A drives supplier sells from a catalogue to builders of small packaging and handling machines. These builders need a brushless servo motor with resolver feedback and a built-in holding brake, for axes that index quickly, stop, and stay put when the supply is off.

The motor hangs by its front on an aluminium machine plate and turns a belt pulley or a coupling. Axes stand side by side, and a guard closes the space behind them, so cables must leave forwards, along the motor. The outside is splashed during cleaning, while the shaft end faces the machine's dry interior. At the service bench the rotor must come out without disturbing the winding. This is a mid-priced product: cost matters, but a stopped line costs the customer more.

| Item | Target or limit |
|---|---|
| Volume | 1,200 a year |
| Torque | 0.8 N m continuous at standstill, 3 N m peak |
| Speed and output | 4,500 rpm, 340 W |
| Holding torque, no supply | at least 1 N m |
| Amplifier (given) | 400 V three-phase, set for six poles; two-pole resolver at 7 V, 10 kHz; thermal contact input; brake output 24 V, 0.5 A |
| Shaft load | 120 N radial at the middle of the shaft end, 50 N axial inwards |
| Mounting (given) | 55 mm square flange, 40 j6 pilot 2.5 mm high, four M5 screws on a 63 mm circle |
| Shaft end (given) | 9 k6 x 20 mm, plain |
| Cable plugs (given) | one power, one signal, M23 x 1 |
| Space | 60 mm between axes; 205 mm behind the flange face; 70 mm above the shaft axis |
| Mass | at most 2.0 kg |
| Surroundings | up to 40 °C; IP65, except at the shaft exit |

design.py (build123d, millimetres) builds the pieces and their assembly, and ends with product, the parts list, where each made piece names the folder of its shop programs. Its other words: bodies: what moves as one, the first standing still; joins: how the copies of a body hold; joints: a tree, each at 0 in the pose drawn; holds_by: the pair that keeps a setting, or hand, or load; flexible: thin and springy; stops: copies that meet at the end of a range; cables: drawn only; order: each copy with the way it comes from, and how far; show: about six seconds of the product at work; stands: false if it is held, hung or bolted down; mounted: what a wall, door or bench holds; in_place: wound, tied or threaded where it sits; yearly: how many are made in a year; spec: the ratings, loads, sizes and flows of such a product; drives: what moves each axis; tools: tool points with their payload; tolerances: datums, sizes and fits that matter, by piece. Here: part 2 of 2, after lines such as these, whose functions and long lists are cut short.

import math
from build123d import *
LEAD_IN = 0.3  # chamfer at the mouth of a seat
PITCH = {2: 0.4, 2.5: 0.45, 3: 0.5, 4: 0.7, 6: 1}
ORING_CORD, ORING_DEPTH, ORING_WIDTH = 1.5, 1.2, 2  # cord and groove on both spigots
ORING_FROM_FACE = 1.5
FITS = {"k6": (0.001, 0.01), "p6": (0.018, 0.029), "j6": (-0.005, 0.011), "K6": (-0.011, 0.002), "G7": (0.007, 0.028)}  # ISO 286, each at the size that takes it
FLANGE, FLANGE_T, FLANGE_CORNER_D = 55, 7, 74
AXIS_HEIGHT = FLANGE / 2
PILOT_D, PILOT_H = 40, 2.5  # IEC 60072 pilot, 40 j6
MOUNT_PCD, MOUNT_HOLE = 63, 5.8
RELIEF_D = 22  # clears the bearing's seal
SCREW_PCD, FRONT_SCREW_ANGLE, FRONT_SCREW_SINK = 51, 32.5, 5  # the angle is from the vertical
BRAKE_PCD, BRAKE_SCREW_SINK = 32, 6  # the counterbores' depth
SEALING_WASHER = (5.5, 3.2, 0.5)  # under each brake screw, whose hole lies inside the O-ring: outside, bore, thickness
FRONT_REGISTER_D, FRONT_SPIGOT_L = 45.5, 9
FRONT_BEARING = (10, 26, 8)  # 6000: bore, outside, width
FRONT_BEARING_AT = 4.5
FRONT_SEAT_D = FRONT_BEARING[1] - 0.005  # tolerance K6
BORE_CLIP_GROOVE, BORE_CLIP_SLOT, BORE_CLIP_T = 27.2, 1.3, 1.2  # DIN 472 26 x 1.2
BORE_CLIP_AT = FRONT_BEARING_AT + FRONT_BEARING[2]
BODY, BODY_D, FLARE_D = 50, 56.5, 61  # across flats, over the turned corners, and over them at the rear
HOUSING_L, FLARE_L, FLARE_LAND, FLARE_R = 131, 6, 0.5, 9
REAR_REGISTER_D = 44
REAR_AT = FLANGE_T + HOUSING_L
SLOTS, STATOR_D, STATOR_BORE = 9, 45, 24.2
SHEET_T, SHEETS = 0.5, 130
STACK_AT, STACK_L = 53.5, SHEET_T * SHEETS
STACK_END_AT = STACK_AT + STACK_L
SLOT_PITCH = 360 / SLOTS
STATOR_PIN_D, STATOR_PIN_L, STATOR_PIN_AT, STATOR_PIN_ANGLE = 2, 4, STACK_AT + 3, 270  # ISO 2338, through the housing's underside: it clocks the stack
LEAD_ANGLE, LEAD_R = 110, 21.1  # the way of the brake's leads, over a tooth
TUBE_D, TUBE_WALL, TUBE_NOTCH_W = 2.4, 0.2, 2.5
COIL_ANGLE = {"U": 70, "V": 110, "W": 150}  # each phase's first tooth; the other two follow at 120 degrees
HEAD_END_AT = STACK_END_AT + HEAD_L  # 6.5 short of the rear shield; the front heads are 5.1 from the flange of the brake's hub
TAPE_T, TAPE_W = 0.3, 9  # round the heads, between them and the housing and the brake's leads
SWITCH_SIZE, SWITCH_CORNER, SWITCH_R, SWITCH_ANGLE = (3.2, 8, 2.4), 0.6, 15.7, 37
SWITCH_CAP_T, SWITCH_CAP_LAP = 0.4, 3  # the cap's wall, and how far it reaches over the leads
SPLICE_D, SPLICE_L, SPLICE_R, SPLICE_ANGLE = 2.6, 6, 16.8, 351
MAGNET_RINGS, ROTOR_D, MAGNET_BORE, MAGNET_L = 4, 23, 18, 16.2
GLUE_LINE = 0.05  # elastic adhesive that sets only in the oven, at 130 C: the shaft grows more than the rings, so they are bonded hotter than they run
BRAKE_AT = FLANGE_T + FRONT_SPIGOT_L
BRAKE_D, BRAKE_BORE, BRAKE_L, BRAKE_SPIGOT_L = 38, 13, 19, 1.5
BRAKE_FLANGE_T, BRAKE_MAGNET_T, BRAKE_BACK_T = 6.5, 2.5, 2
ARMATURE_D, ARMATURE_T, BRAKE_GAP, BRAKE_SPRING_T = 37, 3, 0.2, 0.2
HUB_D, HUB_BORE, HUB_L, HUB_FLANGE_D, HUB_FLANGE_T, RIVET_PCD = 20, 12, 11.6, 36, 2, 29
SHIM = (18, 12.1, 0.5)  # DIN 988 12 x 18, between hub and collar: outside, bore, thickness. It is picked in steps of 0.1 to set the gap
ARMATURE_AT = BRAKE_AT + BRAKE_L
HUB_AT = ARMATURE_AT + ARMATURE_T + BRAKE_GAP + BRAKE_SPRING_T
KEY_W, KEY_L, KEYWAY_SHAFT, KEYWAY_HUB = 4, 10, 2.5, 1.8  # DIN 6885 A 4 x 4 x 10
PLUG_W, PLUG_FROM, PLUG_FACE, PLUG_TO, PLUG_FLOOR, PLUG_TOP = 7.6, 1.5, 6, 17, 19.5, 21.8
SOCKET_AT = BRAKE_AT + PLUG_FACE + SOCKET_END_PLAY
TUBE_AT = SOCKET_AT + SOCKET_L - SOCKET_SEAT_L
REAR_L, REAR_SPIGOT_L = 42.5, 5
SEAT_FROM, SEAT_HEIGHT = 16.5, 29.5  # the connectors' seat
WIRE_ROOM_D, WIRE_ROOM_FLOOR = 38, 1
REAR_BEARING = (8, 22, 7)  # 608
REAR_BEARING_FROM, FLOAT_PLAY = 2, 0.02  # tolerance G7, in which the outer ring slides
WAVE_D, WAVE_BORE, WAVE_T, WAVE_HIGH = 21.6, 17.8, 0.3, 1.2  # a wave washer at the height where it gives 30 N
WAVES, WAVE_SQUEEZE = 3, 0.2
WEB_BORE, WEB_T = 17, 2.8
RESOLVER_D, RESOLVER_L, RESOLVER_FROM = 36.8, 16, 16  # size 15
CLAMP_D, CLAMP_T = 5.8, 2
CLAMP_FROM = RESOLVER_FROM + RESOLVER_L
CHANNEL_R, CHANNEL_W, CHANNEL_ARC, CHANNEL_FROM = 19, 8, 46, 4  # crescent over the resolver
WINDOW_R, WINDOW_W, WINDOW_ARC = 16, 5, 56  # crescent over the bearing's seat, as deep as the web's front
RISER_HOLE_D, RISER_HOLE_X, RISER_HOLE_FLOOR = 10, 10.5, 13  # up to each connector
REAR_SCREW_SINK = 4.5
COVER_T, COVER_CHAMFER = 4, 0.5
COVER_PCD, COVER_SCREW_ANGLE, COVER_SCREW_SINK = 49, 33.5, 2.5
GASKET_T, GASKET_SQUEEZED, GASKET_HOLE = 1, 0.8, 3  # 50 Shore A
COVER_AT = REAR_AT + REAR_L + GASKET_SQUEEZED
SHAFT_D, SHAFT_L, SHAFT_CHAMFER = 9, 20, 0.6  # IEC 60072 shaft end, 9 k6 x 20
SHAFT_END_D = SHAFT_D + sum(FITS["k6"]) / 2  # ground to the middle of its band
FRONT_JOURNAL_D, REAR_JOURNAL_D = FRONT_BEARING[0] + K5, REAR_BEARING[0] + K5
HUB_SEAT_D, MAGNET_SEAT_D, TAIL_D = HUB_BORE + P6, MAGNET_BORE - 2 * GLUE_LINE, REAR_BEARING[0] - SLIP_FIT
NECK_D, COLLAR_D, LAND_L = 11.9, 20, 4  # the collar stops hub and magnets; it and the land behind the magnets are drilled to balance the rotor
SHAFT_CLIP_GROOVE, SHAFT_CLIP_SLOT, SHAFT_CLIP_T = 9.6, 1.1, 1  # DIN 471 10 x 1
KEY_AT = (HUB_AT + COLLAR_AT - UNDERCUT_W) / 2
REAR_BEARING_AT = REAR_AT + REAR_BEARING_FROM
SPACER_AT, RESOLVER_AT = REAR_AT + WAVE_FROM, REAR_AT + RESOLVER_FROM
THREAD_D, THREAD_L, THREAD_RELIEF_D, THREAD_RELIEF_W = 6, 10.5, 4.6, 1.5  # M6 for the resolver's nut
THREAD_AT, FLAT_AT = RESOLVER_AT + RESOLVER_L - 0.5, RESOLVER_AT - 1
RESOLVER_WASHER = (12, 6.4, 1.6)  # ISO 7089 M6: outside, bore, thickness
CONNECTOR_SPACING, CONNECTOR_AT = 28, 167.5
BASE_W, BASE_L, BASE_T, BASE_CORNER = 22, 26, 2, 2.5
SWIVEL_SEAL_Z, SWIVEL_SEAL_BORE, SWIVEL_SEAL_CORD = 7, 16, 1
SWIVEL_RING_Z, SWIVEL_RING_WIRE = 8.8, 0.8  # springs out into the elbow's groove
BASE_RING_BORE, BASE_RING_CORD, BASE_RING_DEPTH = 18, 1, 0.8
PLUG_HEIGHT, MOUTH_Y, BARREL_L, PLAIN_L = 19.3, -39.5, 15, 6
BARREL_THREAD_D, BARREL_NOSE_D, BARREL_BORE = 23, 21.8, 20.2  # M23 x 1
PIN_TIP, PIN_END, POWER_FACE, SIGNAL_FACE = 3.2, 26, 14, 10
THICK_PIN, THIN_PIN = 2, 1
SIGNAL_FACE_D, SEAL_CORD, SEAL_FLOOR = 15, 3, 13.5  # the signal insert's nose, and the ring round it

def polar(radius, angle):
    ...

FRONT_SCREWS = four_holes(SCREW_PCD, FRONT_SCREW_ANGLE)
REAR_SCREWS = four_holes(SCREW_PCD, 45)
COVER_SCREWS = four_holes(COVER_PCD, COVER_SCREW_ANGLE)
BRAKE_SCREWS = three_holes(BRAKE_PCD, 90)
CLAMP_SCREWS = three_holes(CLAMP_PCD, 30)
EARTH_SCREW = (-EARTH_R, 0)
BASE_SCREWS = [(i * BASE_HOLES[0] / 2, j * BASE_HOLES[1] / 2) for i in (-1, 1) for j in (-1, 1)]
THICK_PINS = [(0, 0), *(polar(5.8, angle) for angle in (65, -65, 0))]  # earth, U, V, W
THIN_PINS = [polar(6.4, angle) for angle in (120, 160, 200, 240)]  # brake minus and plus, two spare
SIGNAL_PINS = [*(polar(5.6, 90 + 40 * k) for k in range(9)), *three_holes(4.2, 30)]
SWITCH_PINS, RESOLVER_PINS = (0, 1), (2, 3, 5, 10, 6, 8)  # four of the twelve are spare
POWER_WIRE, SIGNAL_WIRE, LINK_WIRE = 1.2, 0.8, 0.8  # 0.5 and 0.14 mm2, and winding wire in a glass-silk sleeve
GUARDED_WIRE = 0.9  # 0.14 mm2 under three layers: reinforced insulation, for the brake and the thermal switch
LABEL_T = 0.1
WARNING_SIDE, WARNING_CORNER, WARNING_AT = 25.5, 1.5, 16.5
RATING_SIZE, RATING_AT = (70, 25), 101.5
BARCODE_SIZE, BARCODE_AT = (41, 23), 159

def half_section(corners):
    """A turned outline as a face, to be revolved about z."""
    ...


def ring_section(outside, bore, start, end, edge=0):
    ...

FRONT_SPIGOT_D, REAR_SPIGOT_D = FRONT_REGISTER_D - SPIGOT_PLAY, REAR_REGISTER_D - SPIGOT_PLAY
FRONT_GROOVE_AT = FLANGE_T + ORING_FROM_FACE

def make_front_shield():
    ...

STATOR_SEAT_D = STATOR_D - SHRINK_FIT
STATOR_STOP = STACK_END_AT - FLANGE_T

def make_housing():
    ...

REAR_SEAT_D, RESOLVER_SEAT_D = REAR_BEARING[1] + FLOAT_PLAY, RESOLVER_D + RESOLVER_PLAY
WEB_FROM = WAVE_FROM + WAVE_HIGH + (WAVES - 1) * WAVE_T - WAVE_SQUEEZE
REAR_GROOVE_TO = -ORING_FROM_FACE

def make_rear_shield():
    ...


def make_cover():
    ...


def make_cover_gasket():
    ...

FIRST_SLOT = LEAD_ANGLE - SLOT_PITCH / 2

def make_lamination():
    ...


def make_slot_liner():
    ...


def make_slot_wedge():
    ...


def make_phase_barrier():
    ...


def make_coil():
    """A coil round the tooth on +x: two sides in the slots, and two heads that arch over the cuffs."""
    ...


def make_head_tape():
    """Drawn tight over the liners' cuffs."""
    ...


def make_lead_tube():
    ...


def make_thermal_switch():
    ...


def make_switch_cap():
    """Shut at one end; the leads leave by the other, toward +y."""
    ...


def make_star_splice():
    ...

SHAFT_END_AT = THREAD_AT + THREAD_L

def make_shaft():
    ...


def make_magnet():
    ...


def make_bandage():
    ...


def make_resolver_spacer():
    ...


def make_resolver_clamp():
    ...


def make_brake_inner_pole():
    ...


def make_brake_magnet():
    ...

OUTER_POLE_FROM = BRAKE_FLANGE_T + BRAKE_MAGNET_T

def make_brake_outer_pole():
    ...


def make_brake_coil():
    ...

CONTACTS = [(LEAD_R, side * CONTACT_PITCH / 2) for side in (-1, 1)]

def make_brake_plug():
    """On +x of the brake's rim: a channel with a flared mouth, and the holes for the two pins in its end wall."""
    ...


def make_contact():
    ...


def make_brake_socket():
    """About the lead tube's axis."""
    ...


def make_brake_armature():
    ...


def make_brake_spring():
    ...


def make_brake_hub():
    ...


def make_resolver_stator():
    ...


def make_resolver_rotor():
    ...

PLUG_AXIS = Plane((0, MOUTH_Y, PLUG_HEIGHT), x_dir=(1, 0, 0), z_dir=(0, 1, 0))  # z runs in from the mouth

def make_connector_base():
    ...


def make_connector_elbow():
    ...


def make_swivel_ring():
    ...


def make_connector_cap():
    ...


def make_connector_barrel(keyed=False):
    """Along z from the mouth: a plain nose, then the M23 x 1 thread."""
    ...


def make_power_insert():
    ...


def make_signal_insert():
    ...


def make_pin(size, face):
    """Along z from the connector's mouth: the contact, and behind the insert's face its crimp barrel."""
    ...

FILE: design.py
# ---------------------------------------------------------------- labels, left blank
def make_warning_label():
    with BuildPart() as label:
        with BuildSketch() as triangle:
            RegularPolygon(WARNING_SIDE / math.sqrt(3), 3, rotation=90)
            fillet(triangle.vertices(), WARNING_CORNER)
        extrude(amount=LABEL_T)
    return label.part


LABEL_CORNER = 0.8


def make_side_label(size):
    with BuildPart() as label:
        with BuildSketch():
            RectangleRounded(*size, LABEL_CORNER)
        extrude(amount=LABEL_T)
    return label.part


def make_rating_label():
    return make_side_label(RATING_SIZE)


def make_barcode_label():
    return make_side_label(BARCODE_SIZE)


# ---------------------------------------------------------------- standard parts
CAP_SCREW = {2: (3.8, 1.5), 2.5: (4.5, 2), 3: (5.5, 2.5)}  # ISO 4762: head and key
TAG_D, TAG_T, TAG_TURN = 5.7, 0.75, 65  # M3 ring terminal
TAG_BARREL_D, TAG_BARREL_FROM, TAG_BARREL_L = 3.3, 4.2, 4.8
LOCK_WASHER = (6.2, 3.1, 0.8)  # DIN 127 B M3: outside, bore, thickness


def make_cap_screw(size, length):
    head, key = CAP_SCREW[size]
    with BuildPart() as screw:
        revolve(half_section([(0, -length), (size, -length, 0.3), (size, 0), (head, 0), (head, size, 0.2), (0, size)]), Axis.Z)
        with BuildSketch(Plane.XY.offset(size)):
            RegularPolygon(key / 2, 6, major_radius=False)
        extrude(amount=-0.55 * size, mode=Mode.SUBTRACT)
    return screw.part


def make_lock_nut():
    flats, hexagon, height = 10, 5.2, 7  # ISO 7040 M6
    with BuildPart() as nut:
        with BuildSketch():
            RegularPolygon(flats / 2, 6, major_radius=False)
        extrude(amount=height)
        revolve(half_section([(THREAD_D, 0), (11.6, 0, 0.7), (11.6, hexagon, 0.7), (9.4, hexagon), (9.4, height, 0.7), (THREAD_D, height)]), Axis.Z, mode=Mode.INTERSECT)
    return nut.part


def make_stator_pin():
    with BuildPart() as pin:
        revolve(half_section([(0, 0), (STATOR_PIN_D, 0, 0.2), (STATOR_PIN_D, STATOR_PIN_L, 0.2), (0, STATOR_PIN_L)]), Axis.Z)
    return pin.part


def make_washer(size):
    outside, bore, thickness = size
    with BuildPart() as washer:
        revolve(ring_section(outside, bore, 0, thickness), Axis.Z)
    return washer.part


def make_lock_washer():
    """Pressed flat."""
    outside, bore, thickness = LOCK_WASHER
    with BuildPart() as washer:
        revolve(ring_section(outside, bore, 0, thickness), Axis.Z, 350)
    return washer.part


def inner_ring_d(bearing):
    return bearing[0] + 0.32 * (bearing[1] - bearing[0])


def ball_track(bearing, play=0):
    """The section of the ring in which a bearing's balls run."""
    bore, outside, width = bearing
    return Face(Wire.make_circle(0.14 * (outside - bore) + play, Plane(((bore + outside) / 4, 0, width / 2), z_dir=(0, 1, 0))))


def make_bearing_inner(bearing):
    with BuildPart() as ring:
        revolve(ring_section(inner_ring_d(bearing), bearing[0], 0, bearing[2], LEAD_IN), Axis.Z)
        revolve(ball_track(bearing, 0.03), Axis.Z, mode=Mode.SUBTRACT)
    return ring.part


def make_bearing_outer(bearing):
    """The outer ring with the balls and both seals, which lie below its faces."""
    bore, outside, width = bearing
    with BuildPart() as ring:
        revolve(ring_section(outside, inner_ring_d(bearing) + 0.1, 0, width, LEAD_IN), Axis.Z)
        revolve(ball_track(bearing), Axis.Z)
        for z in (0, width - LEAD_IN):
            revolve(ring_section(outside - 0.26 * (outside - bore), bore, z, z + LEAD_IN), Axis.Z, mode=Mode.SUBTRACT)
    return ring.part


def make_o_ring(bore, cord):
    with BuildPart() as ring:
        Torus((bore + cord) / 2, cord / 2)
    return ring.part


def make_wave_washer():
    wave = (WAVE_HIGH - WAVE_T) / 2
    rims = [Edge.make_spline([(*polar(d / 2, a), wave + wave * math.cos(math.radians(3 * a))) for a in range(0, 360, 10)], periodic=True) for d in (WAVE_BORE, WAVE_D)]
    with BuildPart() as washer:
        extrude(Face.make_surface_from_curves(*rims), WAVE_T, dir=(0, 0, 1))
    return washer.part


def make_bore_circlip():
    outer, lug, width, hole, gap = BORE_CLIP_GROOVE / 2, 4.7, 2.8, 2, 5.3
    reach, across = outer - lug + hole, gap / 2 + hole
    turn = math.asin(across / reach)
    with BuildPart() as ring:
        with BuildSketch() as flat:
            Circle(outer + width)
            with Locations((0, -0.2 * width)):
                Circle(outer - 0.8 * width, mode=Mode.SUBTRACT)
            with Locations(Rot(0, 0, math.degrees(turn)) * Pos(-gap / 4, -outer)):
                Rectangle(2 * hole + gap / 2, 2 * lug)
            mirror(about=Plane.YZ)
            Circle(outer, mode=Mode.INTERSECT)
            Rectangle(gap, 2 * outer, align=(Align.CENTER, Align.MAX), mode=Mode.SUBTRACT)
            fillet(flat.vertices(), 0.2 * width)
            with Locations(*[(side * across, -reach * math.cos(turn)) for side in (-1, 1)]):
                Circle(hole / 2, mode=Mode.SUBTRACT)
        extrude(amount=BORE_CLIP_T)
    return ring.part


def make_shaft_circlip():
    inner, lug, width, hole, lug_w, gap = SHAFT_CLIP_GROOVE / 2, 3.3, 1.8, 1.5, 3, 2.4
    across = (gap + lug_w) / 2
    with BuildPart() as ring:
        with BuildSketch() as flat:
            with Locations((0, 0.2 * width)):
                Circle(inner + 0.8 * width)
            with Locations((-across, -0.6 * inner), (across, -0.6 * inner)):
                Rectangle(lug_w, inner + lug, align=(Align.CENTER, Align.MAX))
            Circle(inner + lug, mode=Mode.INTERSECT)
            Circle(inner, mode=Mode.SUBTRACT)
            Rectangle(gap, inner + 2 * lug, align=(Align.CENTER, Align.MAX), mode=Mode.SUBTRACT)
            fillet(flat.vertices(), 0.15 * width)
            down = math.sqrt((inner + lug - hole) ** 2 - across**2)
            with Locations((-across, -down), (across, -down)):
                Circle(hole / 2, mode=Mode.SUBTRACT)
        extrude(amount=SHAFT_CLIP_T)
    return ring.part


def make_key():
    with BuildPart() as key:
        with BuildSketch():
            SlotOverall(KEY_L, KEY_W)
        extrude(amount=KEY_W)
    return key.part


def make_earth_tag():
    with BuildPart() as tag:
        with BuildSketch():
            Circle(TAG_D / 2)
            Rectangle(TAG_BARREL_FROM + 0.6, TAG_BARREL_D - 0.5, align=(Align.MIN, Align.CENTER))
            Circle(1.6, mode=Mode.SUBTRACT)
        extrude(amount=TAG_T)
        with BuildSketch(Plane.YZ.offset(TAG_BARREL_FROM)):  # the barrel, crimped on the lead
            with Locations((0, TAG_BARREL_D / 2 + 0.05)):
                Circle(TAG_BARREL_D / 2)
                Circle(POWER_WIRE / 2, mode=Mode.SUBTRACT)
        extrude(amount=TAG_BARREL_L)
    return tag.part


# ---------------------------------------------------------------- places
MOTOR = Plane((0, 0, AXIS_HEIGHT), x_dir=(-1, 0, 0), z_dir=(0, 1, 0)).location
HEAD_FRONT = Rot(0, 180, 0)  # a screw that goes in from the shaft end
EARTH = MOTOR * Pos(*EARTH_SCREW, REAR_AT + WIRE_ROOM_FLOOR) * Rot(0, 0, TAG_TURN) * Rot(180, 0, 0)  # z stands out of the wire room's floor
POWER = Pos(CONNECTOR_SPACING / 2, CONNECTOR_AT, AXIS_HEIGHT + SEAT_HEIGHT)
SIGNAL = Pos(-CONNECTOR_SPACING / 2, CONNECTOR_AT, AXIS_HEIGHT + SEAT_HEIGHT)
POWER_MOUTH, SIGNAL_MOUTH = POWER * PLUG_AXIS.location, SIGNAL * PLUG_AXIS.location


def at(station, x=0, y=0, turn=0):
    return MOTOR * Pos(x, y, station) * Rot(0, 0, turn)


def on_lead_way(station):
    return at(station, *polar(LEAD_R, LEAD_ANGLE), LEAD_ANGLE)


def on_side(station):
    return Plane((BODY / 2, station, AXIS_HEIGHT), x_dir=(0, 1, 0), z_dir=(1, 0, 0)).location


SWITCH = at(HEAD_END_AT + SWITCH_CAP_T, *polar(SWITCH_R, SWITCH_ANGLE), SWITCH_ANGLE)
SPLICE = at(HEAD_END_AT, *polar(SPLICE_R, SPLICE_ANGLE), SPLICE_ANGLE)

if __name__ == "__main__":
    lamination, liner, wedge, barrier, magnet = make_lamination(), make_slot_liner(), make_slot_wedge(), make_phase_barrier(), make_magnet()
    coil, tape, contact = make_coil(), make_head_tape(), make_contact()
    swivel_seal, swivel_ring = make_o_ring(SWIVEL_SEAL_BORE, SWIVEL_SEAL_CORD), make_swivel_ring()
    base, elbow, cap = make_connector_base(), make_connector_elbow(), make_connector_cap()
    thick_pin, thin_pin, signal_pin = make_pin(THICK_PIN, POWER_FACE), make_pin(THIN_PIN, POWER_FACE), make_pin(THIN_PIN, SIGNAL_FACE)
    front_screw, brake_screw, rear_screw = make_cap_screw(3, 10), make_cap_screw(3, 18), make_cap_screw(3, 45)
    small_screw, clamp_screw, clamp, base_ring = make_cap_screw(2.5, 6), make_cap_screw(2, 6), make_resolver_clamp(), make_o_ring(BASE_RING_BORE, BASE_RING_CORD)
    wave_washer, sealing_washer = make_wave_washer(), make_washer(SEALING_WASHER)
    slot_places = [at(STACK_AT, turn=FIRST_SLOT + k * SLOT_PITCH) for k in range(SLOTS)]
    assembly = Compound(children=[
        at(FLANGE_T) * make_housing(),  # Housing-1
        at(0) * make_front_shield(),  # Front shield-1
        at(REAR_AT) * make_rear_shield(),  # Rear shield-1
        at(COVER_AT) * make_cover(),  # Cover-1
        at(COVER_AT - (GASKET_SQUEEZED + GASKET_T) / 2) * make_cover_gasket(),  # Cover gasket-1
        *[at(STACK_AT + k * SHEET_T) * lamination for k in range(SHEETS)],  # Lamination
        at(STATOR_PIN_AT, 0, -BODY / 2) * Rot(-90, 0, 0) * make_stator_pin(),  # Stator pin-1
        *[place * liner for place in slot_places],  # Slot liner
        *[place * wedge for place in slot_places],  # Slot wedge
        *[place * barrier for place in slot_places],  # Phase barrier
        *[at(STACK_AT, turn=COIL_ANGLE["U"] + 120 * k) * coil for k in range(3)],  # Coil U
        *[at(STACK_AT, turn=COIL_ANGLE["V"] + 120 * k) * coil for k in range(3)],  # Coil V
        *[at(STACK_AT, turn=COIL_ANGLE["W"] + 120 * k) * coil for k in range(3)],  # Coil W
        *[at(station) * tape for station in (STACK_AT - TAPE_W, STACK_END_AT)],  # Head tape
        SWITCH * make_thermal_switch(),  # Thermal switch-1
        SWITCH * make_switch_cap(),  # Switch cap-1
        SPLICE * make_star_splice(),  # Star splice-1
        on_lead_way(TUBE_AT) * make_lead_tube(),  # Lead tube-1
        on_lead_way(SOCKET_AT) * make_brake_socket(),  # Brake socket-1
        at(0) * make_shaft(),  # Shaft-1
        *[at(STACK_AT + k * (MAGNET_L + GLUE_LINE)) * magnet for k in range(MAGNET_RINGS)],  # Magnet
        at(STACK_AT) * make_bandage(),  # Bandage-1
        at(FRONT_BEARING_AT) * make_bearing_inner(FRONT_BEARING),  # Front bearing inner-1
        at(FRONT_BEARING_AT) * make_bearing_outer(FRONT_BEARING),  # Front bearing outer-1
        at(REAR_BEARING_AT) * make_bearing_inner(REAR_BEARING),  # Rear bearing inner-1
        at(REAR_BEARING_AT) * make_bearing_outer(REAR_BEARING),  # Rear bearing outer-1
        at(BORE_CLIP_AT) * make_bore_circlip(),  # Bore circlip-1
        at(FRONT_BEARING_AT - SHAFT_CLIP_T) * make_shaft_circlip(),  # Shaft circlip-1
        *[at(REAR_AT + WEB_FROM - WAVE_HIGH - k * WAVE_T) * wave_washer for k in range(WAVES)],  # Wave washer
        at(BRAKE_AT) * make_brake_inner_pole(),  # Brake inner pole-1
        at(BRAKE_AT + BRAKE_FLANGE_T) * make_brake_magnet(),  # Brake magnet-1
        at(BRAKE_AT + OUTER_POLE_FROM) * make_brake_outer_pole(),  # Brake outer pole-1
        at(BRAKE_AT + OUTER_POLE_FROM + BRAKE_BACK_T) * make_brake_coil(),  # Brake coil-1
        at(BRAKE_AT, turn=LEAD_ANGLE) * make_brake_plug(),  # Brake plug-1
        *[at(BRAKE_AT + PLUG_FACE, turn=LEAD_ANGLE) * Pos(x, y) * contact for x, y in CONTACTS],  # Plug contact
        at(ARMATURE_AT) * make_brake_armature(),  # Brake armature-1
        at(HUB_AT - BRAKE_SPRING_T) * make_brake_spring(),  # Brake spring-1
        at(HUB_AT) * make_brake_hub(),  # Brake hub-1
        at(HUB_AT + HUB_L) * make_washer(SHIM),  # Hub shim-1
        at(KEY_AT, 0, HUB_BORE / 2 - KEYWAY_SHAFT) * Rot(-90, 0, 90) * make_key(),  # Key-1
        at(SPACER_AT) * make_resolver_spacer(),  # Resolver spacer-1
        at(RESOLVER_AT) * make_resolver_rotor(),  # Resolver rotor-1
        at(RESOLVER_AT) * make_resolver_stator(),  # Resolver stator-1
        at(RESOLVER_AT + RESOLVER_L) * make_washer(RESOLVER_WASHER),  # Resolver washer-1
        at(RESOLVER_AT + RESOLVER_L + RESOLVER_WASHER[2]) * make_lock_nut(),  # Resolver nut-1
        *[at(REAR_AT + CLAMP_FROM, x, y) * clamp for x, y in CLAMP_SCREWS],  # Resolver clamp
        *[at(REAR_AT + CLAMP_FROM + CLAMP_T, x, y) * clamp_screw for x, y in CLAMP_SCREWS],  # Clamp screw
        at(FRONT_GROOVE_AT + ORING_WIDTH / 2) * make_o_ring(43, ORING_CORD),  # Front O-ring-1
        at(REAR_AT + REAR_GROOVE_TO - ORING_WIDTH / 2) * make_o_ring(41.5, ORING_CORD),  # Rear O-ring-1
        *[at(FRONT_SCREW_SINK, x, y) * HEAD_FRONT * front_screw for x, y in FRONT_SCREWS],  # Front screw
        *[at(BRAKE_SCREW_SINK - PILOT_H, x, y) * HEAD_FRONT * sealing_washer for x, y in BRAKE_SCREWS],  # Sealing washer
        *[at(BRAKE_SCREW_SINK - PILOT_H - SEALING_WASHER[2], x, y) * HEAD_FRONT * brake_screw for x, y in BRAKE_SCREWS],  # Brake screw
        *[at(REAR_AT + REAR_L - REAR_SCREW_SINK, x, y) * rear_screw for x, y in REAR_SCREWS],  # Rear screw
        *[at(COVER_AT + COVER_T - COVER_SCREW_SINK, x, y) * small_screw for x, y in COVER_SCREWS],  # Cover screw
        EARTH * make_earth_tag(),  # Earth tag-1
        EARTH * Pos(0, 0, TAG_T) * make_lock_washer(),  # Earth washer-1
        EARTH * Pos(0, 0, TAG_T + LOCK_WASHER[2]) * make_cap_screw(3, 6),  # Earth screw-1
        POWER * base,  # Power base-1
        POWER * elbow,  # Power elbow-1
        POWER * cap,  # Power cap-1
        POWER_MOUTH * make_connector_barrel(),  # Power barrel-1
        POWER_MOUTH * make_power_insert(),  # Power insert-1
        *[POWER_MOUTH * Pos(x, -y) * thick_pin for x, y in THICK_PINS],  # Power pin
        *[POWER_MOUTH * Pos(x, -y) * thin_pin for x, y in THIN_PINS],  # Brake pin
        SIGNAL * base,  # Signal base-1
        SIGNAL * elbow,  # Signal elbow-1
        SIGNAL * cap,  # Signal cap-1
        SIGNAL_MOUTH * make_connector_barrel(keyed=True),  # Signal barrel-1
        SIGNAL_MOUTH * make_signal_insert(),  # Signal insert-1
        SIGNAL_MOUTH * Pos(0, 0, SEAL_FLOOR - SEAL_CORD / 2) * make_o_ring(SIGNAL_FACE_D, SEAL_CORD),  # Signal seal-1
        *[SIGNAL_MOUTH * Pos(x, -y) * signal_pin for x, y in SIGNAL_PINS],  # Signal pin
        *[place * Pos(0, 0, BASE_RING_DEPTH / 2) * base_ring for place in (POWER, SIGNAL)],  # Connector O-ring
        *[place * Pos(0, 0, SWIVEL_SEAL_Z) * swivel_seal for place in (POWER, SIGNAL)],  # Swivel O-ring
        *[place * Pos(0, 0, SWIVEL_RING_Z) * swivel_ring for place in (POWER, SIGNAL)],  # Swivel ring
        *[place * Pos(x, y, BASE_T) * small_screw for place in (POWER, SIGNAL) for x, y in BASE_SCREWS],  # Connector screw
        Pos(0, WARNING_AT, AXIS_HEIGHT + BODY / 2) * make_warning_label(),  # Warning label-1
        on_side(RATING_AT) * make_rating_label(),  # Rating label-1
        on_side(BARCODE_AT) * make_barcode_label(),  # Barcode label-1
    ])


def copies(name, count):
    return [f"{name}-{k + 1}" for k in range(count)]


BLACK = "#17171b paint"
POWER_PLUG = "M23 angled power receptacle kit (flange, push-on elbow, cap), 8 pins, 630 V"
SIGNAL_PLUG = "M23 angled signal receptacle kit (flange, push-on elbow, cap), 12 pins, 160 V"
BARREL_THREAD = [{"male": True, "d": BARREL_THREAD_D, "pitch": 1, "from": [0, 0, PLAIN_L + 1], "to": [0, 0, BARREL_L]}]  # takes the cable plug's nut
BRAKE = "permanent-magnet holding brake 1.2 N m, 24 V 8 W, 38 x 34, bore 12 H6, with two-pole plug"
RESOLVER = "hollow-shaft resolver size 15, two poles, 7 V 10 kHz, ratio 0.5, bore 8 with flat"
COIL = {"bought": "enamelled copper wire 0.28 mm, grade 2, class F, 128 turns, 400 V motor winding", "material": "copper", "finish": "copper", "grams": 12}
THERMAL_SWITCH = "bimetal thermal switch 145 C, normally closed, 24 V 2 A, in a double cap: reinforced insulation, tested at 4 kV"
FILM = {"material": "PPSU", "finish": "#ece6d2 plastic", "flexible": True}
FRONT_BALLS = {"bought": "deep-groove ball bearing 6000-2RS C3, 10 x 26 x 8", "material": "bearing steel 100Cr6", "finish": "bright steel"}
REAR_BALLS = {**FRONT_BALLS, "bought": "deep-groove ball bearing 608-2RS C3, 8 x 22 x 7"}
REARWARD, FORWARD, UP, DOWN = [0, 1, 0], [0, -1, 0], [0, 0, 1], [0, 0, -1]
POWER_PARTS = ["Power elbow-1", "Power barrel-1", "Power insert-1", *copies("Power pin", 4), *copies("Brake pin", 4)]
SIGNAL_PARTS = ["Signal elbow-1", "Signal barrel-1", "Signal insert-1", "Signal seal-1", *copies("Signal pin", 12)]
BRAKE_FIELD = ["Brake inner pole-1", "Brake magnet-1", "Brake outer pole-1", "Brake coil-1", "Brake plug-1", *copies("Plug contact", 2)]
LAMINATIONS, MAGNETS = copies("Lamination", SHEETS), copies("Magnet", MAGNET_RINGS)
LINERS, WEDGES, BARRIERS = (copies(name, SLOTS) for name in ("Slot liner", "Slot wedge", "Phase barrier"))
COIL_SIDES = [(f"Coil {phase}-{k + 1}", round((first + 120 * k - FIRST_SLOT) / SLOT_PITCH + side / 2) % SLOTS)  # each coil with the slots that it lies in
              for phase, first in COIL_ANGLE.items() for k in range(3) for side in (-1, 1)]


# ---------------------------------------------------------------- wiring
LINK_R = {"U": 15.9, "V": 17.5, "W": 14.3}  # each phase's links have a ring of their own on the rear heads
COIL_END = 11  # degrees from the middle of a coil to where its ends leave it
LANE = 1.3  # between neighbouring wires


def point(x, y, station):
    return at(station, x, y).position


def round_point(radius, angle, station):
    return point(*polar(radius, angle), station)


def wire(d, colour, corners):
    """A wire from corner to corner, each bent round at a little over three diameters."""
    ways = [(b - a).normalized() for a, b in zip(corners, corners[1:])]
    through = [(corners[0], ways[0])]
    for corner, before, after in zip(corners[1:], ways, ways[1:]):
        reach = max(3.2 * d * math.tan(math.radians(before.get_angle(after)) / 2), d / 2)
        through += [(corner - before * reach, before), (corner + after * reach, after)]
    through.append((corners[-1], ways[-1]))
    return {"d": d, "finish": f"{colour} plastic", "through": [["stator", list(place), list(way)] for place, way in through]}


def through_shield(side, lane, row):
    """Through the window and over the resolver, up to a connector; side is 1 for power and -1 for signals."""
    across, out = math.degrees(lane * LANE / CHANNEL_R), row * LANE / 2
    low, high, turn_at = WINDOW_R + out, (RESOLVER_D / 2 + CHANNEL_R + CHANNEL_W / 2) / 2 + out, CONNECTOR_AT - out + (side - 1)
    angle = 90 + side * (21 + across)
    return [round_point(low, 90 + side * (16 + 1.2 * across), REAR_AT + 6.5 - out / 3), round_point(high, angle, REAR_AT + 13 - out / 3), round_point(high, angle, turn_at),
            point(-side * (RISER_HOLE_X + 1 + lane * LANE), SEAT_HEIGHT, turn_at)]


def before_window(side, lane, row, station):
    return round_point(WINDOW_R + row * LANE / 2, 90 + side * (16 + 1.2 * math.degrees(lane * LANE / CHANNEL_R)), station)


def to_pin(mouth, pin, corners):
    """The wire goes on from the connector's base, up the elbow and forward into the pin's crimp barrel."""
    end = (mouth * Pos(pin[0], -pin[1], PIN_END)).position
    return [*corners, Vector(end.X, corners[-1].Y, end.Z), end]


def phase_lead(phase, lane, pin):
    """From the start of a phase's first coil, inside the other phases' links."""
    radius, angle = LINK_R["W"], COIL_ANGLE[phase] + {"U": COIL_END, "V": -COIL_END / 2, "W": -COIL_END}[phase]
    start = [round_point(radius, angle, HEAD_END_AT), round_point(radius, angle, HEAD_END_AT + 2.5), before_window(1, lane, -1, REAR_AT - 3)]
    return to_pin(POWER_MOUTH, pin, start + through_shield(1, lane, -1))


def brake_lead(side, lane, pin):
    """From the socket through the lead tube, past the outside of the head tape, and in to the window."""
    start = [(on_lead_way(station) * Pos(0, side * (TUBE_D - 2 * TUBE_WALL) / 4)).position for station in (TUBE_AT, HEAD_END_AT + 1.5)]
    return to_pin(POWER_MOUTH, pin, [*start, before_window(1, lane, 1, REAR_AT - 4), *through_shield(1, lane, 1)])


def earth_lead():
    crimp, behind = ((EARTH * Pos(TAG_BARREL_FROM + along, 0, TAG_BARREL_D / 2 + 0.05)).position for along in (TAG_BARREL_L - 1, TAG_BARREL_L + 2))
    return to_pin(POWER_MOUTH, THICK_PINS[0], [crimp, behind, before_window(1, 1, 1.5, crimp.Y), *through_shield(1, 1, 1)])


def switch_lead(row, pin):
    end, mouth = ((SWITCH * Pos(row * LANE / 2, SWITCH_SIZE[1] / 2 + along, SWITCH_SIZE[2] / 2)).position for along in (0, SWITCH_CAP_LAP + 1.5))
    return to_pin(SIGNAL_MOUTH, pin, [end, mouth, before_window(-1, 1, row, REAR_AT - 5), *through_shield(-1, 1, row)])


def resolver_lead(k, pin):
    """They leave the rim well inside the channel, so that the stator can be turned 15 degrees each way."""
    lane, station = k % 2, CONNECTOR_AT - 0.5 + k // 2
    return to_pin(SIGNAL_MOUTH, pin, [round_point(RESOLVER_D / 2, 76 - 3.5 * lane, station), point(RISER_HOLE_X + 1 + lane * LANE, SEAT_HEIGHT, station)])


def series_link(phase, k):
    """From one coil to the next of its phase, sleeved where it passes over the two heads between."""
    start, span, steps = COIL_ANGLE[phase] + 120 * k + COIL_END, 120 - 2 * COIL_END, 8
    return [round_point(LINK_R[phase], start + span * n / steps, HEAD_END_AT + (LINK_WIRE if 0 < n < steps else 0)) for n in range(steps + 1)]


def star_lead(phase, radius, leaves, x, end):
    """From one side of a phase's last coil to an end of the splice, which it enters at x."""
    return [round_point(radius, COIL_ANGLE[phase] + 240 + leaves * COIL_END, HEAD_END_AT), (SPLICE * Pos(x, end * SPLICE_L / 2, SPLICE_D - LINK_WIRE)).position]


# ---------------------------------------------------------------- tolerances
LENGTH_BAND, DEPTH_BAND = 0.05, 0.03  # plus or minus, on the faces that set the wave washers' preload
COAXIAL, SEAT_RA = 0.02, 0.8
BLANK_BAND = 0.075  # under the lamination's diameter
FRONT_BEARING_MIDDLE, REAR_BEARING_MIDDLE = FRONT_BEARING_AT + FRONT_BEARING[2] / 2, REAR_BEARING_FROM + REAR_BEARING[2] / 2  # each in its shield


def on_round(d, z):
    """A point on a turned piece, at a diameter and a z."""
    return [d / 2, 0, z]


def iso_fit(d, z, fit):
    """A seat that is drawn at d and held to a fit of the nearest whole size."""
    return {"at": [0, 0, z], "d": d, "size": [round(round(d) + limit - d, 3) for limit in FITS[fit]], "ra": SEAT_RA}


product = {
    "name": "Brushless servo motor with brake, 55 mm flange",
    "yearly": 1200,  # of this winding and length, an estimate
    "pieces": {
        "Housing": {"folder": "housing", "material": "aluminium 6063-T6", "finish": BLACK},
        "Front shield": {"folder": "front_shield", "material": "aluminium 6061-T6", "finish": "aluminium"},
        "Rear shield": {"folder": "rear_shield", "material": "aluminium 6063-T6", "finish": BLACK},
        "Cover": {"folder": "cover", "material": "aluminium 6061-T6", "finish": BLACK},
        "Cover gasket": {"folder": "cover_gasket", "material": "rubber NBR", "finish": "black rubber"},

        "Lamination": {"folder": "lamination", "material": "electrical steel M400-50A", "finish": "steel"},
        "Slot liner": {"folder": "slot_liner", **FILM},
        "Slot wedge": {"folder": "slot_wedge", **FILM},
        "Phase barrier": {"folder": "phase_barrier", **FILM},
        "Lead tube": {"folder": "lead_tube", "material": "stainless steel 304", "finish": "bright steel"},
        "Shaft": {"folder": "shaft", "material": "steel C45", "finish": "bright steel",
                  "threads": [{"male": True, "d": THREAD_D, "pitch": PITCH[THREAD_D], "from": [0, 0, THREAD_AT + THREAD_RELIEF_W], "to": [0, 0, SHAFT_END_AT]}]},
        "Resolver spacer": {"folder": "resolver_spacer", "material": "free-cutting steel 11SMnPb30", "finish": "steel"},
        "Resolver clamp": {"folder": "resolver_clamp", "material": "free-cutting steel 11SMnPb30", "finish": "zinc steel"},
        "Warning label": {"folder": "warning_label", "material": "PET", "finish": "#f2c411 plastic"},
        "Rating label": {"folder": "rating_label", "material": "PET", "finish": "#c9ccd4 plastic"},
        "Barcode label": {"folder": "barcode_label", "material": "PET", "finish": "#dcdee4 plastic"},
        "Coil U": COIL, "Coil V": COIL, "Coil W": COIL,
        "Head tape": {"bought": "glass-cloth insulating tape 9 x 0.15, class H, two layers", "material": "glass fibre cloth", "finish": "#f1eee4 plastic", "grams": 0.5},
        "Thermal switch": {"bought": THERMAL_SWITCH, "material": "PBT-GF30", "finish": "white plastic", "grams": 0.4},
        "Switch cap": {"bought": THERMAL_SWITCH, "material": "aramid paper and polyimide", "finish": "#d9a441 plastic", "grams": 0.07},
        "Brake socket": {"bought": "two-pole crimp socket, 2 mm pitch, 24 V 3 A, the mate of the brake's plug", "material": "PPS-GF40", "finish": "black plastic", "grams": 0.2},
        "Stator pin": {"bought": "ISO2338 2x4"},
        "Star splice": {"bought": "insulated crimp splice for magnet wire", "material": "brass", "finish": "blue plastic", "grams": 0.2},
        "Magnet": {"bought": "neodymium ring magnet N38SH, radially oriented, 23 x 18 x 16.2", "material": "neodymium", "finish": "nickel", "grams": 19.5},
        "Bandage": {"bought": "glass tape 0.08 mm in epoxy, three layers", "material": "glass fibre and epoxy", "finish": "#b9b36a plastic", "grams": 2.2},
        # Both bearings have two rubber seals and grease for life. Both rings of the front one sit tight: of its 8 to 23 um of C3 clearance, k5 and K6 take about 7, and frost 4 more
        "Front bearing inner": {**FRONT_BALLS, "grams": 6}, "Front bearing outer": {**FRONT_BALLS, "grams": 13},
        "Rear bearing inner": {**REAR_BALLS, "grams": 4}, "Rear bearing outer": {**REAR_BALLS, "grams": 8},  # C3 too: its inner ring sits tight and runs warmer than the outer
        "Bore circlip": {"bought": "bore circlip DIN 472 26 x 1.2, groove 27.2 x 1.3", "material": "spring steel", "finish": "blackened spring steel", "grams": 1.6, "flexible": True},
        "Shaft circlip": {"bought": "shaft circlip DIN 471 10 x 1, groove 9.6 x 1.1", "material": "spring steel", "finish": "blackened spring steel", "grams": 0.4, "flexible": True},
        "Wave washer": {"bought": "wave spring washer for bearing 608, 21.6 x 17.8 x 0.3, 30 N", "material": "spring steel", "finish": "bright steel", "grams": 0.3, "flexible": True},
        "Key": {"bought": "parallel key DIN6885 A 4 x 4 x 10, steel C45", "material": "steel C45", "finish": "bright steel", "grams": 1.2},
        "Brake inner pole": {"bought": BRAKE, "material": "mild steel S235", "finish": "zinc steel", "grams": 70,
                             "threads": [{"male": False, "d": 3, "pitch": PITCH[3], "from": [x, y, 0], "to": [x, y, BRAKE_FLANGE_T]} for x, y in BRAKE_SCREWS]},
        "Brake magnet": {"bought": BRAKE, "material": "neodymium", "finish": "dark grey plastic", "grams": 8},
        "Brake outer pole": {"bought": BRAKE, "material": "mild steel S235", "finish": "zinc steel", "grams": 29},
        "Brake coil": {"bought": BRAKE, "material": "copper, potted", "finish": "copper", "grams": 24},
        "Brake plug": {"bought": BRAKE, "material": "PPS-GF40", "finish": "#c9b48a plastic", "grams": 0.5},
        "Plug contact": {"bought": BRAKE, "material": "brass", "finish": "gold", "grams": 0.02},
        "Brake armature": {"bought": BRAKE, "material": "mild steel S235", "finish": "steel", "grams": 22},
        "Brake spring": {"bought": BRAKE, "material": "spring steel", "finish": "blackened spring steel", "grams": 1},
        "Brake hub": {"bought": BRAKE, "material": "steel C45", "finish": "steel", "grams": 28},
        "Hub shim": {"bought": "shim ring 12 x 18 x 0.5, steel, DIN 988", "material": "steel strip, cold rolled", "finish": "steel", "grams": 0.555},
        "Resolver stator": {"bought": RESOLVER, "material": "laminated steel and copper", "finish": "steel", "grams": 60},
        "Resolver rotor": {"bought": RESOLVER, "material": "laminated steel and copper", "finish": "copper", "grams": 26},
        "Resolver washer": {"bought": "ISO7089 M6"},
        "Resolver nut": {"bought": "ISO7040 M6"},  # tightened to 3 N m
        "Front O-ring": {"bought": "ORING 43x1.5", "material": "rubber NBR"},
        "Rear O-ring": {"bought": "ORING 41.5x1.5", "material": "rubber NBR"},
        "Connector O-ring": {"bought": "ORING 18x1", "material": "rubber NBR"},
        "Swivel O-ring": {"bought": "ORING 16x1", "material": "rubber NBR"},
        "Swivel ring": {"bought": "round wire snap ring for a shaft of 18, wire 0.8", "material": "stainless spring steel 301", "finish": "bright steel", "grams": 0.2, "flexible": True},
        "Front screw": {"bought": "ISO4762 M3x10"},
        "Brake screw": {"bought": "ISO4762 M3x18"},
        "Sealing washer": {"bought": "copper sealing washer M3, 3.2 x 5.5 x 0.5", "material": "copper", "finish": "copper", "grams": 0.07},
        "Rear screw": {"bought": "ISO4762 M3x45"},
        "Cover screw": {"bought": "ISO4762 M2.5x6", "finish": "blackened steel"},
        "Connector screw": {"bought": "ISO4762 M2.5x6", "finish": "blackened steel"},
        "Clamp screw": {"bought": "ISO4762 M2x6"},
        "Earth screw": {"bought": "ISO4762 M3x6"},
        "Earth washer": {"bought": "spring lock washer M3, DIN 127 B, 3.1 x 6.2 x 0.8", "material": "spring steel", "finish": "zinc steel", "grams": 0.1},
        "Earth tag": {"bought": "bare crimp ring terminal M3, 0.5-1.5 mm2", "material": "copper, tinned", "finish": "tin", "grams": 0.4},
        "Power base": {"bought": POWER_PLUG, "material": "zinc", "finish": BLACK, "grams": 7},
        "Power elbow": {"bought": POWER_PLUG, "material": "zinc", "finish": BLACK, "grams": 19},
        "Power cap": {"bought": POWER_PLUG, "material": "zinc", "finish": BLACK, "grams": 29},
        "Power barrel": {"bought": POWER_PLUG, "material": "zinc", "finish": "nickel", "grams": 7, "threads": BARREL_THREAD},
        "Power insert": {"bought": POWER_PLUG, "material": "PA6-GF30 V0", "finish": "#c81e14 plastic", "grams": 4},
        "Power pin": {"bought": POWER_PLUG, "material": "brass", "finish": "gold", "grams": 0.8},
        "Brake pin": {"bought": POWER_PLUG, "material": "brass", "finish": "gold", "grams": 0.3},
        "Signal base": {"bought": SIGNAL_PLUG, "material": "zinc", "finish": BLACK, "grams": 7},
        "Signal elbow": {"bought": SIGNAL_PLUG, "material": "zinc", "finish": BLACK, "grams": 19},
        "Signal cap": {"bought": SIGNAL_PLUG, "material": "zinc", "finish": BLACK, "grams": 29},
        "Signal barrel": {"bought": SIGNAL_PLUG, "material": "zinc", "finish": "nickel", "grams": 7, "threads": BARREL_THREAD},
        "Signal insert": {"bought": SIGNAL_PLUG, "material": "PA6-GF30 V0", "finish": "#d8c08c plastic", "grams": 4},
        "Signal seal": {"bought": SIGNAL_PLUG, "material": "rubber FKM", "finish": "#6f9a2a plastic", "grams": 0.5},
        "Signal pin": {"bought": SIGNAL_PLUG, "material": "brass", "finish": "gold", "grams": 0.3},
    },
    "bodies": {
        "stator": ["Housing-1"],
        "rotor": ["Shaft-1", *MAGNETS, "Bandage-1", "Front bearing inner-1", "Rear bearing inner-1", "Shaft circlip-1", "Key-1", "Brake hub-1", "Hub shim-1", "Brake spring-1",
                  "Resolver spacer-1", "Resolver rotor-1", "Resolver washer-1", "Resolver nut-1"],
        "armature": ["Brake armature-1"],
    },
    "joins": [
        *[[a, b, "glue"] for a, b in zip(LAMINATIONS, LAMINATIONS[1:])],  # bonding varnish
        *[[sheet, "Housing-1", "press"] for sheet in LAMINATIONS],  # shrunk on at 200 C over retaining compound, which holds when the housing is hot
        *[[liner, LAMINATIONS[0], "glue"] for liner in LINERS],  # impregnating varnish, which bonds each to every sheet
        *[[coil, strips[slot], "glue"] for coil, slot in COIL_SIDES for strips in (LINERS, WEDGES, BARRIERS)],
        *[[tape, LINERS[0], "glue"] for tape in copies("Head tape", 2)],  # and to the other cuffs
        ["Switch cap-1", "Coil W-3", "glue"], ["Star splice-1", "Coil V-3", "glue"],  # laced on, then varnished
        ["Lead tube-1", "Housing-1", "glue"], ["Brake socket-1", "Lead tube-1", "glue"],  # the tube is bonded in its notch, and the stack's retaining compound takes it too
        ["Stator pin-1", "Housing-1", "press"],  # m6 in H7, flush, and sealed by the stack's retaining compound
        *[[magnet, "Shaft-1", "glue"] for magnet in MAGNETS], ["Bandage-1", MAGNETS[0], "glue"],  # the bandage is cured on all the magnets
        ["Brake hub-1", "Shaft-1", "press"],  # p6 in H6, home on the shim: at its loosest, 0.007 tight, it holds over 1 kN against the magnet's 0.35
        ["Front bearing inner-1", "Shaft-1", "press"], ["Rear bearing inner-1", "Shaft-1", "press"], ["Front bearing outer-1", "Front shield-1", "press"],  # k5 and K6, each ring also shut in
        ["Warning label-1", "Housing-1", "glue"], ["Rating label-1", "Housing-1", "glue"], ["Barcode label-1", "Rear shield-1", "glue"],
    ],
    "joints": [
        {"name": "shaft", "type": "hinge", "on": "stator", "moves": "rotor", "at": [0, FRONT_BEARING_AT, AXIS_HEIGHT], "axis": REARWARD},
        {"name": "brake release", "type": "slide", "on": "rotor", "moves": "armature", "at": [0, ARMATURE_AT, AXIS_HEIGHT], "axis": REARWARD, "range": [0, BRAKE_GAP],
         "holds_by": ["Brake armature-1", "Brake outer pole-1"]},  # the brake's magnet holds it shut; with the coil on, the flat spring lifts it
    ],
    "stops": [{"joint": "brake release", "at": 0, "between": ["Brake armature-1", "Brake outer pole-1"]},
              {"joint": "brake release", "at": BRAKE_GAP, "between": ["Brake armature-1", "Brake spring-1"]}],
    # 384 turns a phase, a winding factor of 0.83 with the skew, and 0.5 mWb a pole give 1.0 N m/A: 0.8 N m at 0.8 A, 3 N m at 3.2 A, and 275 V at 4500 rpm.
    # The rated torque is that at standstill; it falls to 0.72 N m at full speed
    "drives": [{"joint": "shaft", "by": ["Coil U-1", "Magnet-1"], "rated": 0.8, "peak": 3, "speed": 4500 * 6, "brake": True}],
    "tools": [{"on": "Shaft-1", "at": [0, -SHAFT_L / 2, AXIS_HEIGHT], "payload_kg": 12}],
    # Supply, all from the amplifier in its own cabinet, which also holds the fuses, the current limit and the stop circuit:
    #   three phases, up to 400 V, 0.8 A and 3.2 A peak: power pins U, V, W, three coils in series each, to the star splice
    #   protective earth: the middle power pin, to the tag on the rear shield; housing, front shield, cover and connectors are screwed on it, metal on bare metal
    #   24 V 0.33 A from the brake output: two thin power pins, through the lead tube and its socket to the plug on the brake's coil; without it the brake is closed
    #   7 V 10 kHz from the resolver input, with sine and cosine back: six signal pins, to the resolver's stator
    #   thermal input: two signal pins, to the switch on the rear winding head
    # The brake's and the switch's circuits are parted from the winding by their leads' reinforced insulation, the switch's cap and the head tape, and tested at 3 kV against it
    # All leads but the resolver's are laid on the stator while it lies open, and are laced to the rear heads, which takes their pull; the lacing isn't drawn
    "cables": [
        wire(POWER_WIRE, "black", phase_lead("U", -1, THICK_PINS[1])),
        wire(POWER_WIRE, "brown", phase_lead("V", 0, THICK_PINS[2])),
        wire(POWER_WIRE, "grey", phase_lead("W", 1, THICK_PINS[3])),
        wire(POWER_WIRE, "green", earth_lead()),
        wire(GUARDED_WIRE, "red", brake_lead(-1, -1, THIN_PINS[1])),
        wire(GUARDED_WIRE, "blue", brake_lead(1, 0, THIN_PINS[0])),
        *[wire(GUARDED_WIRE, "white", switch_lead(row, SIGNAL_PINS[pin])) for row, pin in zip((-1, 1), SWITCH_PINS)],
        *[wire(SIGNAL_WIRE, colour, resolver_lead(k, SIGNAL_PINS[RESOLVER_PINS[k]])) for k, colour in enumerate(("red", "black", "yellow", "blue", "orange", "grey"))],
        *[wire(LINK_WIRE, "yellow", series_link(phase, k)) for phase in COIL_ANGLE for k in range(2)],
        wire(LINK_WIRE, "yellow", star_lead("U", LINK_R["U"], 1, -0.6, -1)),
        wire(LINK_WIRE, "yellow", star_lead("V", LINK_R["V"], 1.4, 0.6, 1)),
        wire(LINK_WIRE, "yellow", star_lead("W", LINK_R["U"], -1, -0.6, 1)),
    ],
    "order": [
        {"group": "wound stator", "steps": [
            {"put": LAMINATIONS[:1]},
            *[{"put": [sheet], "from": REARWARD, "travel": 5} for sheet in LAMINATIONS[1:]],
            {"put": LINERS, "from": REARWARD, "travel": 75},
            *[{"put": copies(f"Coil {phase}", 3), "in_place": "wound"} for phase in COIL_ANGLE],
            {"put": BARRIERS, "from": REARWARD, "travel": 80},  # after the coils, since each shuts its slot's mouth
            {"put": WEDGES, "from": REARWARD, "travel": 80},
            {"put": copies("Head tape", 2), "in_place": "wound"},
            {"put": ["Thermal switch-1", "Switch cap-1"], "from": REARWARD, "travel": 10},
            {"put": ["Star splice-1"], "from": REARWARD, "travel": 10},
            {"put": ["Lead tube-1"], "from": FORWARD, "travel": 80},
            {"put": ["Brake socket-1"], "from": FORWARD, "travel": 10}]},  # draws its two leads into the tube
        {"group": "rear end", "steps": [
            {"put": ["Rear shield-1"]},
            {"put": ["Rear O-ring-1"], "from": FORWARD, "travel": 10},
            {"put": ["Earth tag-1"], "from": FORWARD, "travel": 12},
            {"put": ["Earth washer-1"], "from": FORWARD, "travel": 12},
            {"put": ["Earth screw-1"], "from": FORWARD, "travel": 15},
            *[{"put": [washer], "from": FORWARD, "travel": 20} for washer in copies("Wave washer", WAVES)]]},
        {"group": "front end", "steps": [
            {"put": ["Front shield-1"]},
            {"put": ["Front bearing outer-1", "Front bearing inner-1"], "from": REARWARD, "travel": 15},
            {"put": ["Bore circlip-1"], "from": REARWARD, "travel": 10},
            {"put": ["Front O-ring-1"], "from": REARWARD, "travel": 15},
            {"put": BRAKE_FIELD, "from": REARWARD, "travel": 10},
            {"put": copies("Sealing washer", 3), "from": FORWARD, "travel": 10},
            {"put": copies("Brake screw", 3), "from": FORWARD, "travel": 28}]},
        {"group": "rotor", "steps": [
            {"put": ["Shaft-1"]},
            *[{"put": [magnet], "from": REARWARD, "travel": 130} for magnet in MAGNETS],
            {"put": ["Bandage-1"], "in_place": "wound"},  # then the rotor is balanced and magnetised
            {"put": ["Hub shim-1"], "from": FORWARD, "travel": 75},  # picked from the depth of the poles behind the bearing, gauged under the wave washers' 90 N
            {"put": ["Key-1"], "from": UP, "travel": 10},
            {"put": ["Brake hub-1", "Brake spring-1", "Brake armature-1"], "from": FORWARD, "travel": 75},
            {"put": ["Rear bearing inner-1", "Rear bearing outer-1"], "from": REARWARD, "travel": 42},
            {"put": ["@front end"], "from": FORWARD, "travel": 60},
            {"put": ["Shaft circlip-1"], "from": FORWARD, "travel": 28}]},  # a feeler proves the gap, with the same 90 N on the shaft
        {"put": ["Housing-1"]},
        {"put": ["Stator pin-1"], "from": DOWN, "travel": 10},
        {"put": ["@wound stator"], "from": FORWARD, "travel": 130},
        {"put": ["@rear end"], "from": REARWARD, "travel": 15},  # the leads are passed through its window first
        {"put": copies("Rear screw", 4), "from": REARWARD, "travel": 55},
        {"put": ["@rotor"], "from": FORWARD, "travel": 180},  # brings no lead with it; the brake's plug takes the socket over the last 10
        {"put": copies("Front screw", 4), "from": FORWARD, "travel": 20},
        {"put": ["Resolver spacer-1"], "from": REARWARD, "travel": 40},
        {"put": ["Resolver rotor-1"], "from": REARWARD, "travel": 30},
        {"put": ["Resolver washer-1"], "from": REARWARD, "travel": 15},
        {"put": ["Resolver nut-1"], "from": REARWARD, "travel": 15},
        {"put": ["Resolver stator-1"], "from": REARWARD, "travel": 30},
        {"put": copies("Resolver clamp", 3), "from": REARWARD, "travel": 15},
        {"put": copies("Clamp screw", 3), "from": REARWARD, "travel": 20},
        {"put": copies("Connector O-ring", 2), "from": UP, "travel": 10},
        {"put": ["Power base-1", "Signal base-1"], "from": UP, "travel": 10},
        {"put": copies("Connector screw", 8), "from": UP, "travel": 15},
        {"put": copies("Swivel O-ring", 2), "from": UP, "travel": 10},
        {"put": copies("Swivel ring", 2), "from": UP, "travel": 10},
        {"put": POWER_PARTS, "from": UP, "travel": 20},  # each elbow clicks over its ring; the crimped pins go into the insert through its open top
        {"put": SIGNAL_PARTS, "from": UP, "travel": 40},
        {"put": ["Power cap-1", "Signal cap-1"], "from": REARWARD, "travel": 40},
        # Flat and pin bring the resolver within 5 degrees of the winding's zero. With the brake open and direct current from U to V,
        # its stator is turned by the notches until the sine vanishes, and only then are the clamp screws tightened
        {"put": ["Cover gasket-1"], "from": REARWARD, "travel": 10},
        {"put": ["Cover-1"], "from": REARWARD, "travel": 10},
        {"put": copies("Cover screw", 4), "from": REARWARD, "travel": 12},
        {"put": ["Warning label-1"], "from": UP, "travel": 10},
        {"put": ["Rating label-1", "Barcode label-1"], "from": [1, 0, 0], "travel": 10},
    ],
    "show": [
        {"move": {"brake release": BRAKE_GAP}, "seconds": 0.4},
        {"move": {"shaft": 1080}, "seconds": 2.6},
        {"move": {"shaft": 900}, "seconds": 0.7},
        {"move": {"shaft": 720}, "seconds": 0.7},
        {"move": {"shaft": 0}, "seconds": 1.6},
        {"move": {"brake release": 0}, "seconds": 0.4},
    ],
    "tolerances": {  # a seat that a groove parts is held on both sides of it
        "Shaft": {"features": [  # the shoulders are placed from the collar
            {"at": on_round(SHAFT_END_D, -SHAFT_L / 2), "size": "js6", "ra": SEAT_RA},  # which is 9 k6
            iso_fit(HUB_SEAT_D, KEY_AT, "p6"),
            {"at": on_round((FRONT_JOURNAL_D + NECK_D) / 2, BORE_CLIP_AT), "place": DEPTH_BAND},
            {"at": on_round((REAR_JOURNAL_D + NECK_D) / 2, REAR_BEARING_AT), "place": LENGTH_BAND}]},
        "Front shield": {"datums": [on_round((FRONT_REGISTER_D + BODY) / 2, FLANGE_T), on_round(FRONT_SPIGOT_D, BORE_CLIP_AT), [*FRONT_SCREWS[0], FLANGE_T - 1]], "features": [
            {**iso_fit(PILOT_D, -PILOT_H / 2, "j6"), "position": COAXIAL},
            *[iso_fit(FRONT_SEAT_D, z, "K6") for z in (FRONT_BEARING_MIDDLE, BRAKE_AT - BRAKE_SPIGOT_L)],
            *[{"at": on_round(FRONT_SPIGOT_D, z), "size": "js7"} for z in (FLANGE_T + ORING_FROM_FACE / 2, BORE_CLIP_AT)],
            {"at": on_round((RELIEF_D + FRONT_SEAT_D) / 2, FRONT_BEARING_AT), "place": DEPTH_BAND}]},
        "Housing": {"datums": [on_round((FRONT_REGISTER_D + BODY) / 2, 0), on_round(FRONT_REGISTER_D, FRONT_SPIGOT_L / 2), [0, 1 - BODY / 2, STATOR_PIN_AT - FLANGE_T]], "features": [
            {"at": on_round(FRONT_REGISTER_D, FRONT_SPIGOT_L / 2), "size": "JS7"},
            {"at": on_round(STATOR_SEAT_D, STATOR_STOP - STACK_L / 2), "size": "JS7"},
            {"at": on_round(REAR_REGISTER_D, HOUSING_L - REAR_SPIGOT_L / 2), "size": "JS7"},
            {"at": on_round((REAR_REGISTER_D + BODY) / 2, HOUSING_L), "place": LENGTH_BAND}]},
        "Rear shield": {"datums": [on_round((REAR_REGISTER_D + BODY) / 2, 0), on_round(REAR_SPIGOT_D, REAR_GROOVE_TO / 2), [*REAR_SCREWS[0], SEAT_FROM / 2]], "features": [
            iso_fit(REAR_SEAT_D, REAR_BEARING_MIDDLE, "G7"),
            *[{"at": on_round(REAR_SPIGOT_D, z), "size": "js7"} for z in (REAR_GROOVE_TO / 2, 1 - REAR_SPIGOT_L)],
            {"at": on_round((WEB_BORE + REAR_SEAT_D) / 2, WEB_FROM), "place": DEPTH_BAND}]},
        "Lamination": {"features": [{"at": on_round(STATOR_D, SHEET_T / 2), "size": [-BLANK_BAND, 0]}]},
    },
    "stands": False,
    "mounted": ["Front shield-1"],
    "spec": {"size": [FLANGE, 205, 89], "grams": 1750, "volts": 400, "watts": 340, "ip": 65,
             "mates": [["Front shield-1", f"PCD {MOUNT_PCD}"], ["Power barrel-1", "M23x1"], ["Signal barrel-1", "M23x1"]],
             "loads": [{"on": "Shaft-1", "newtons": 120, "way": [0, 0, -1], "at": [0, -SHAFT_L / 2, AXIS_HEIGHT]},
                       {"on": "Shaft-1", "newtons": 50, "way": REARWARD, "at": [0, -SHAFT_L, AXIS_HEIGHT]},
                       {"joint": "shaft", "newton_metres": 3}]},
}
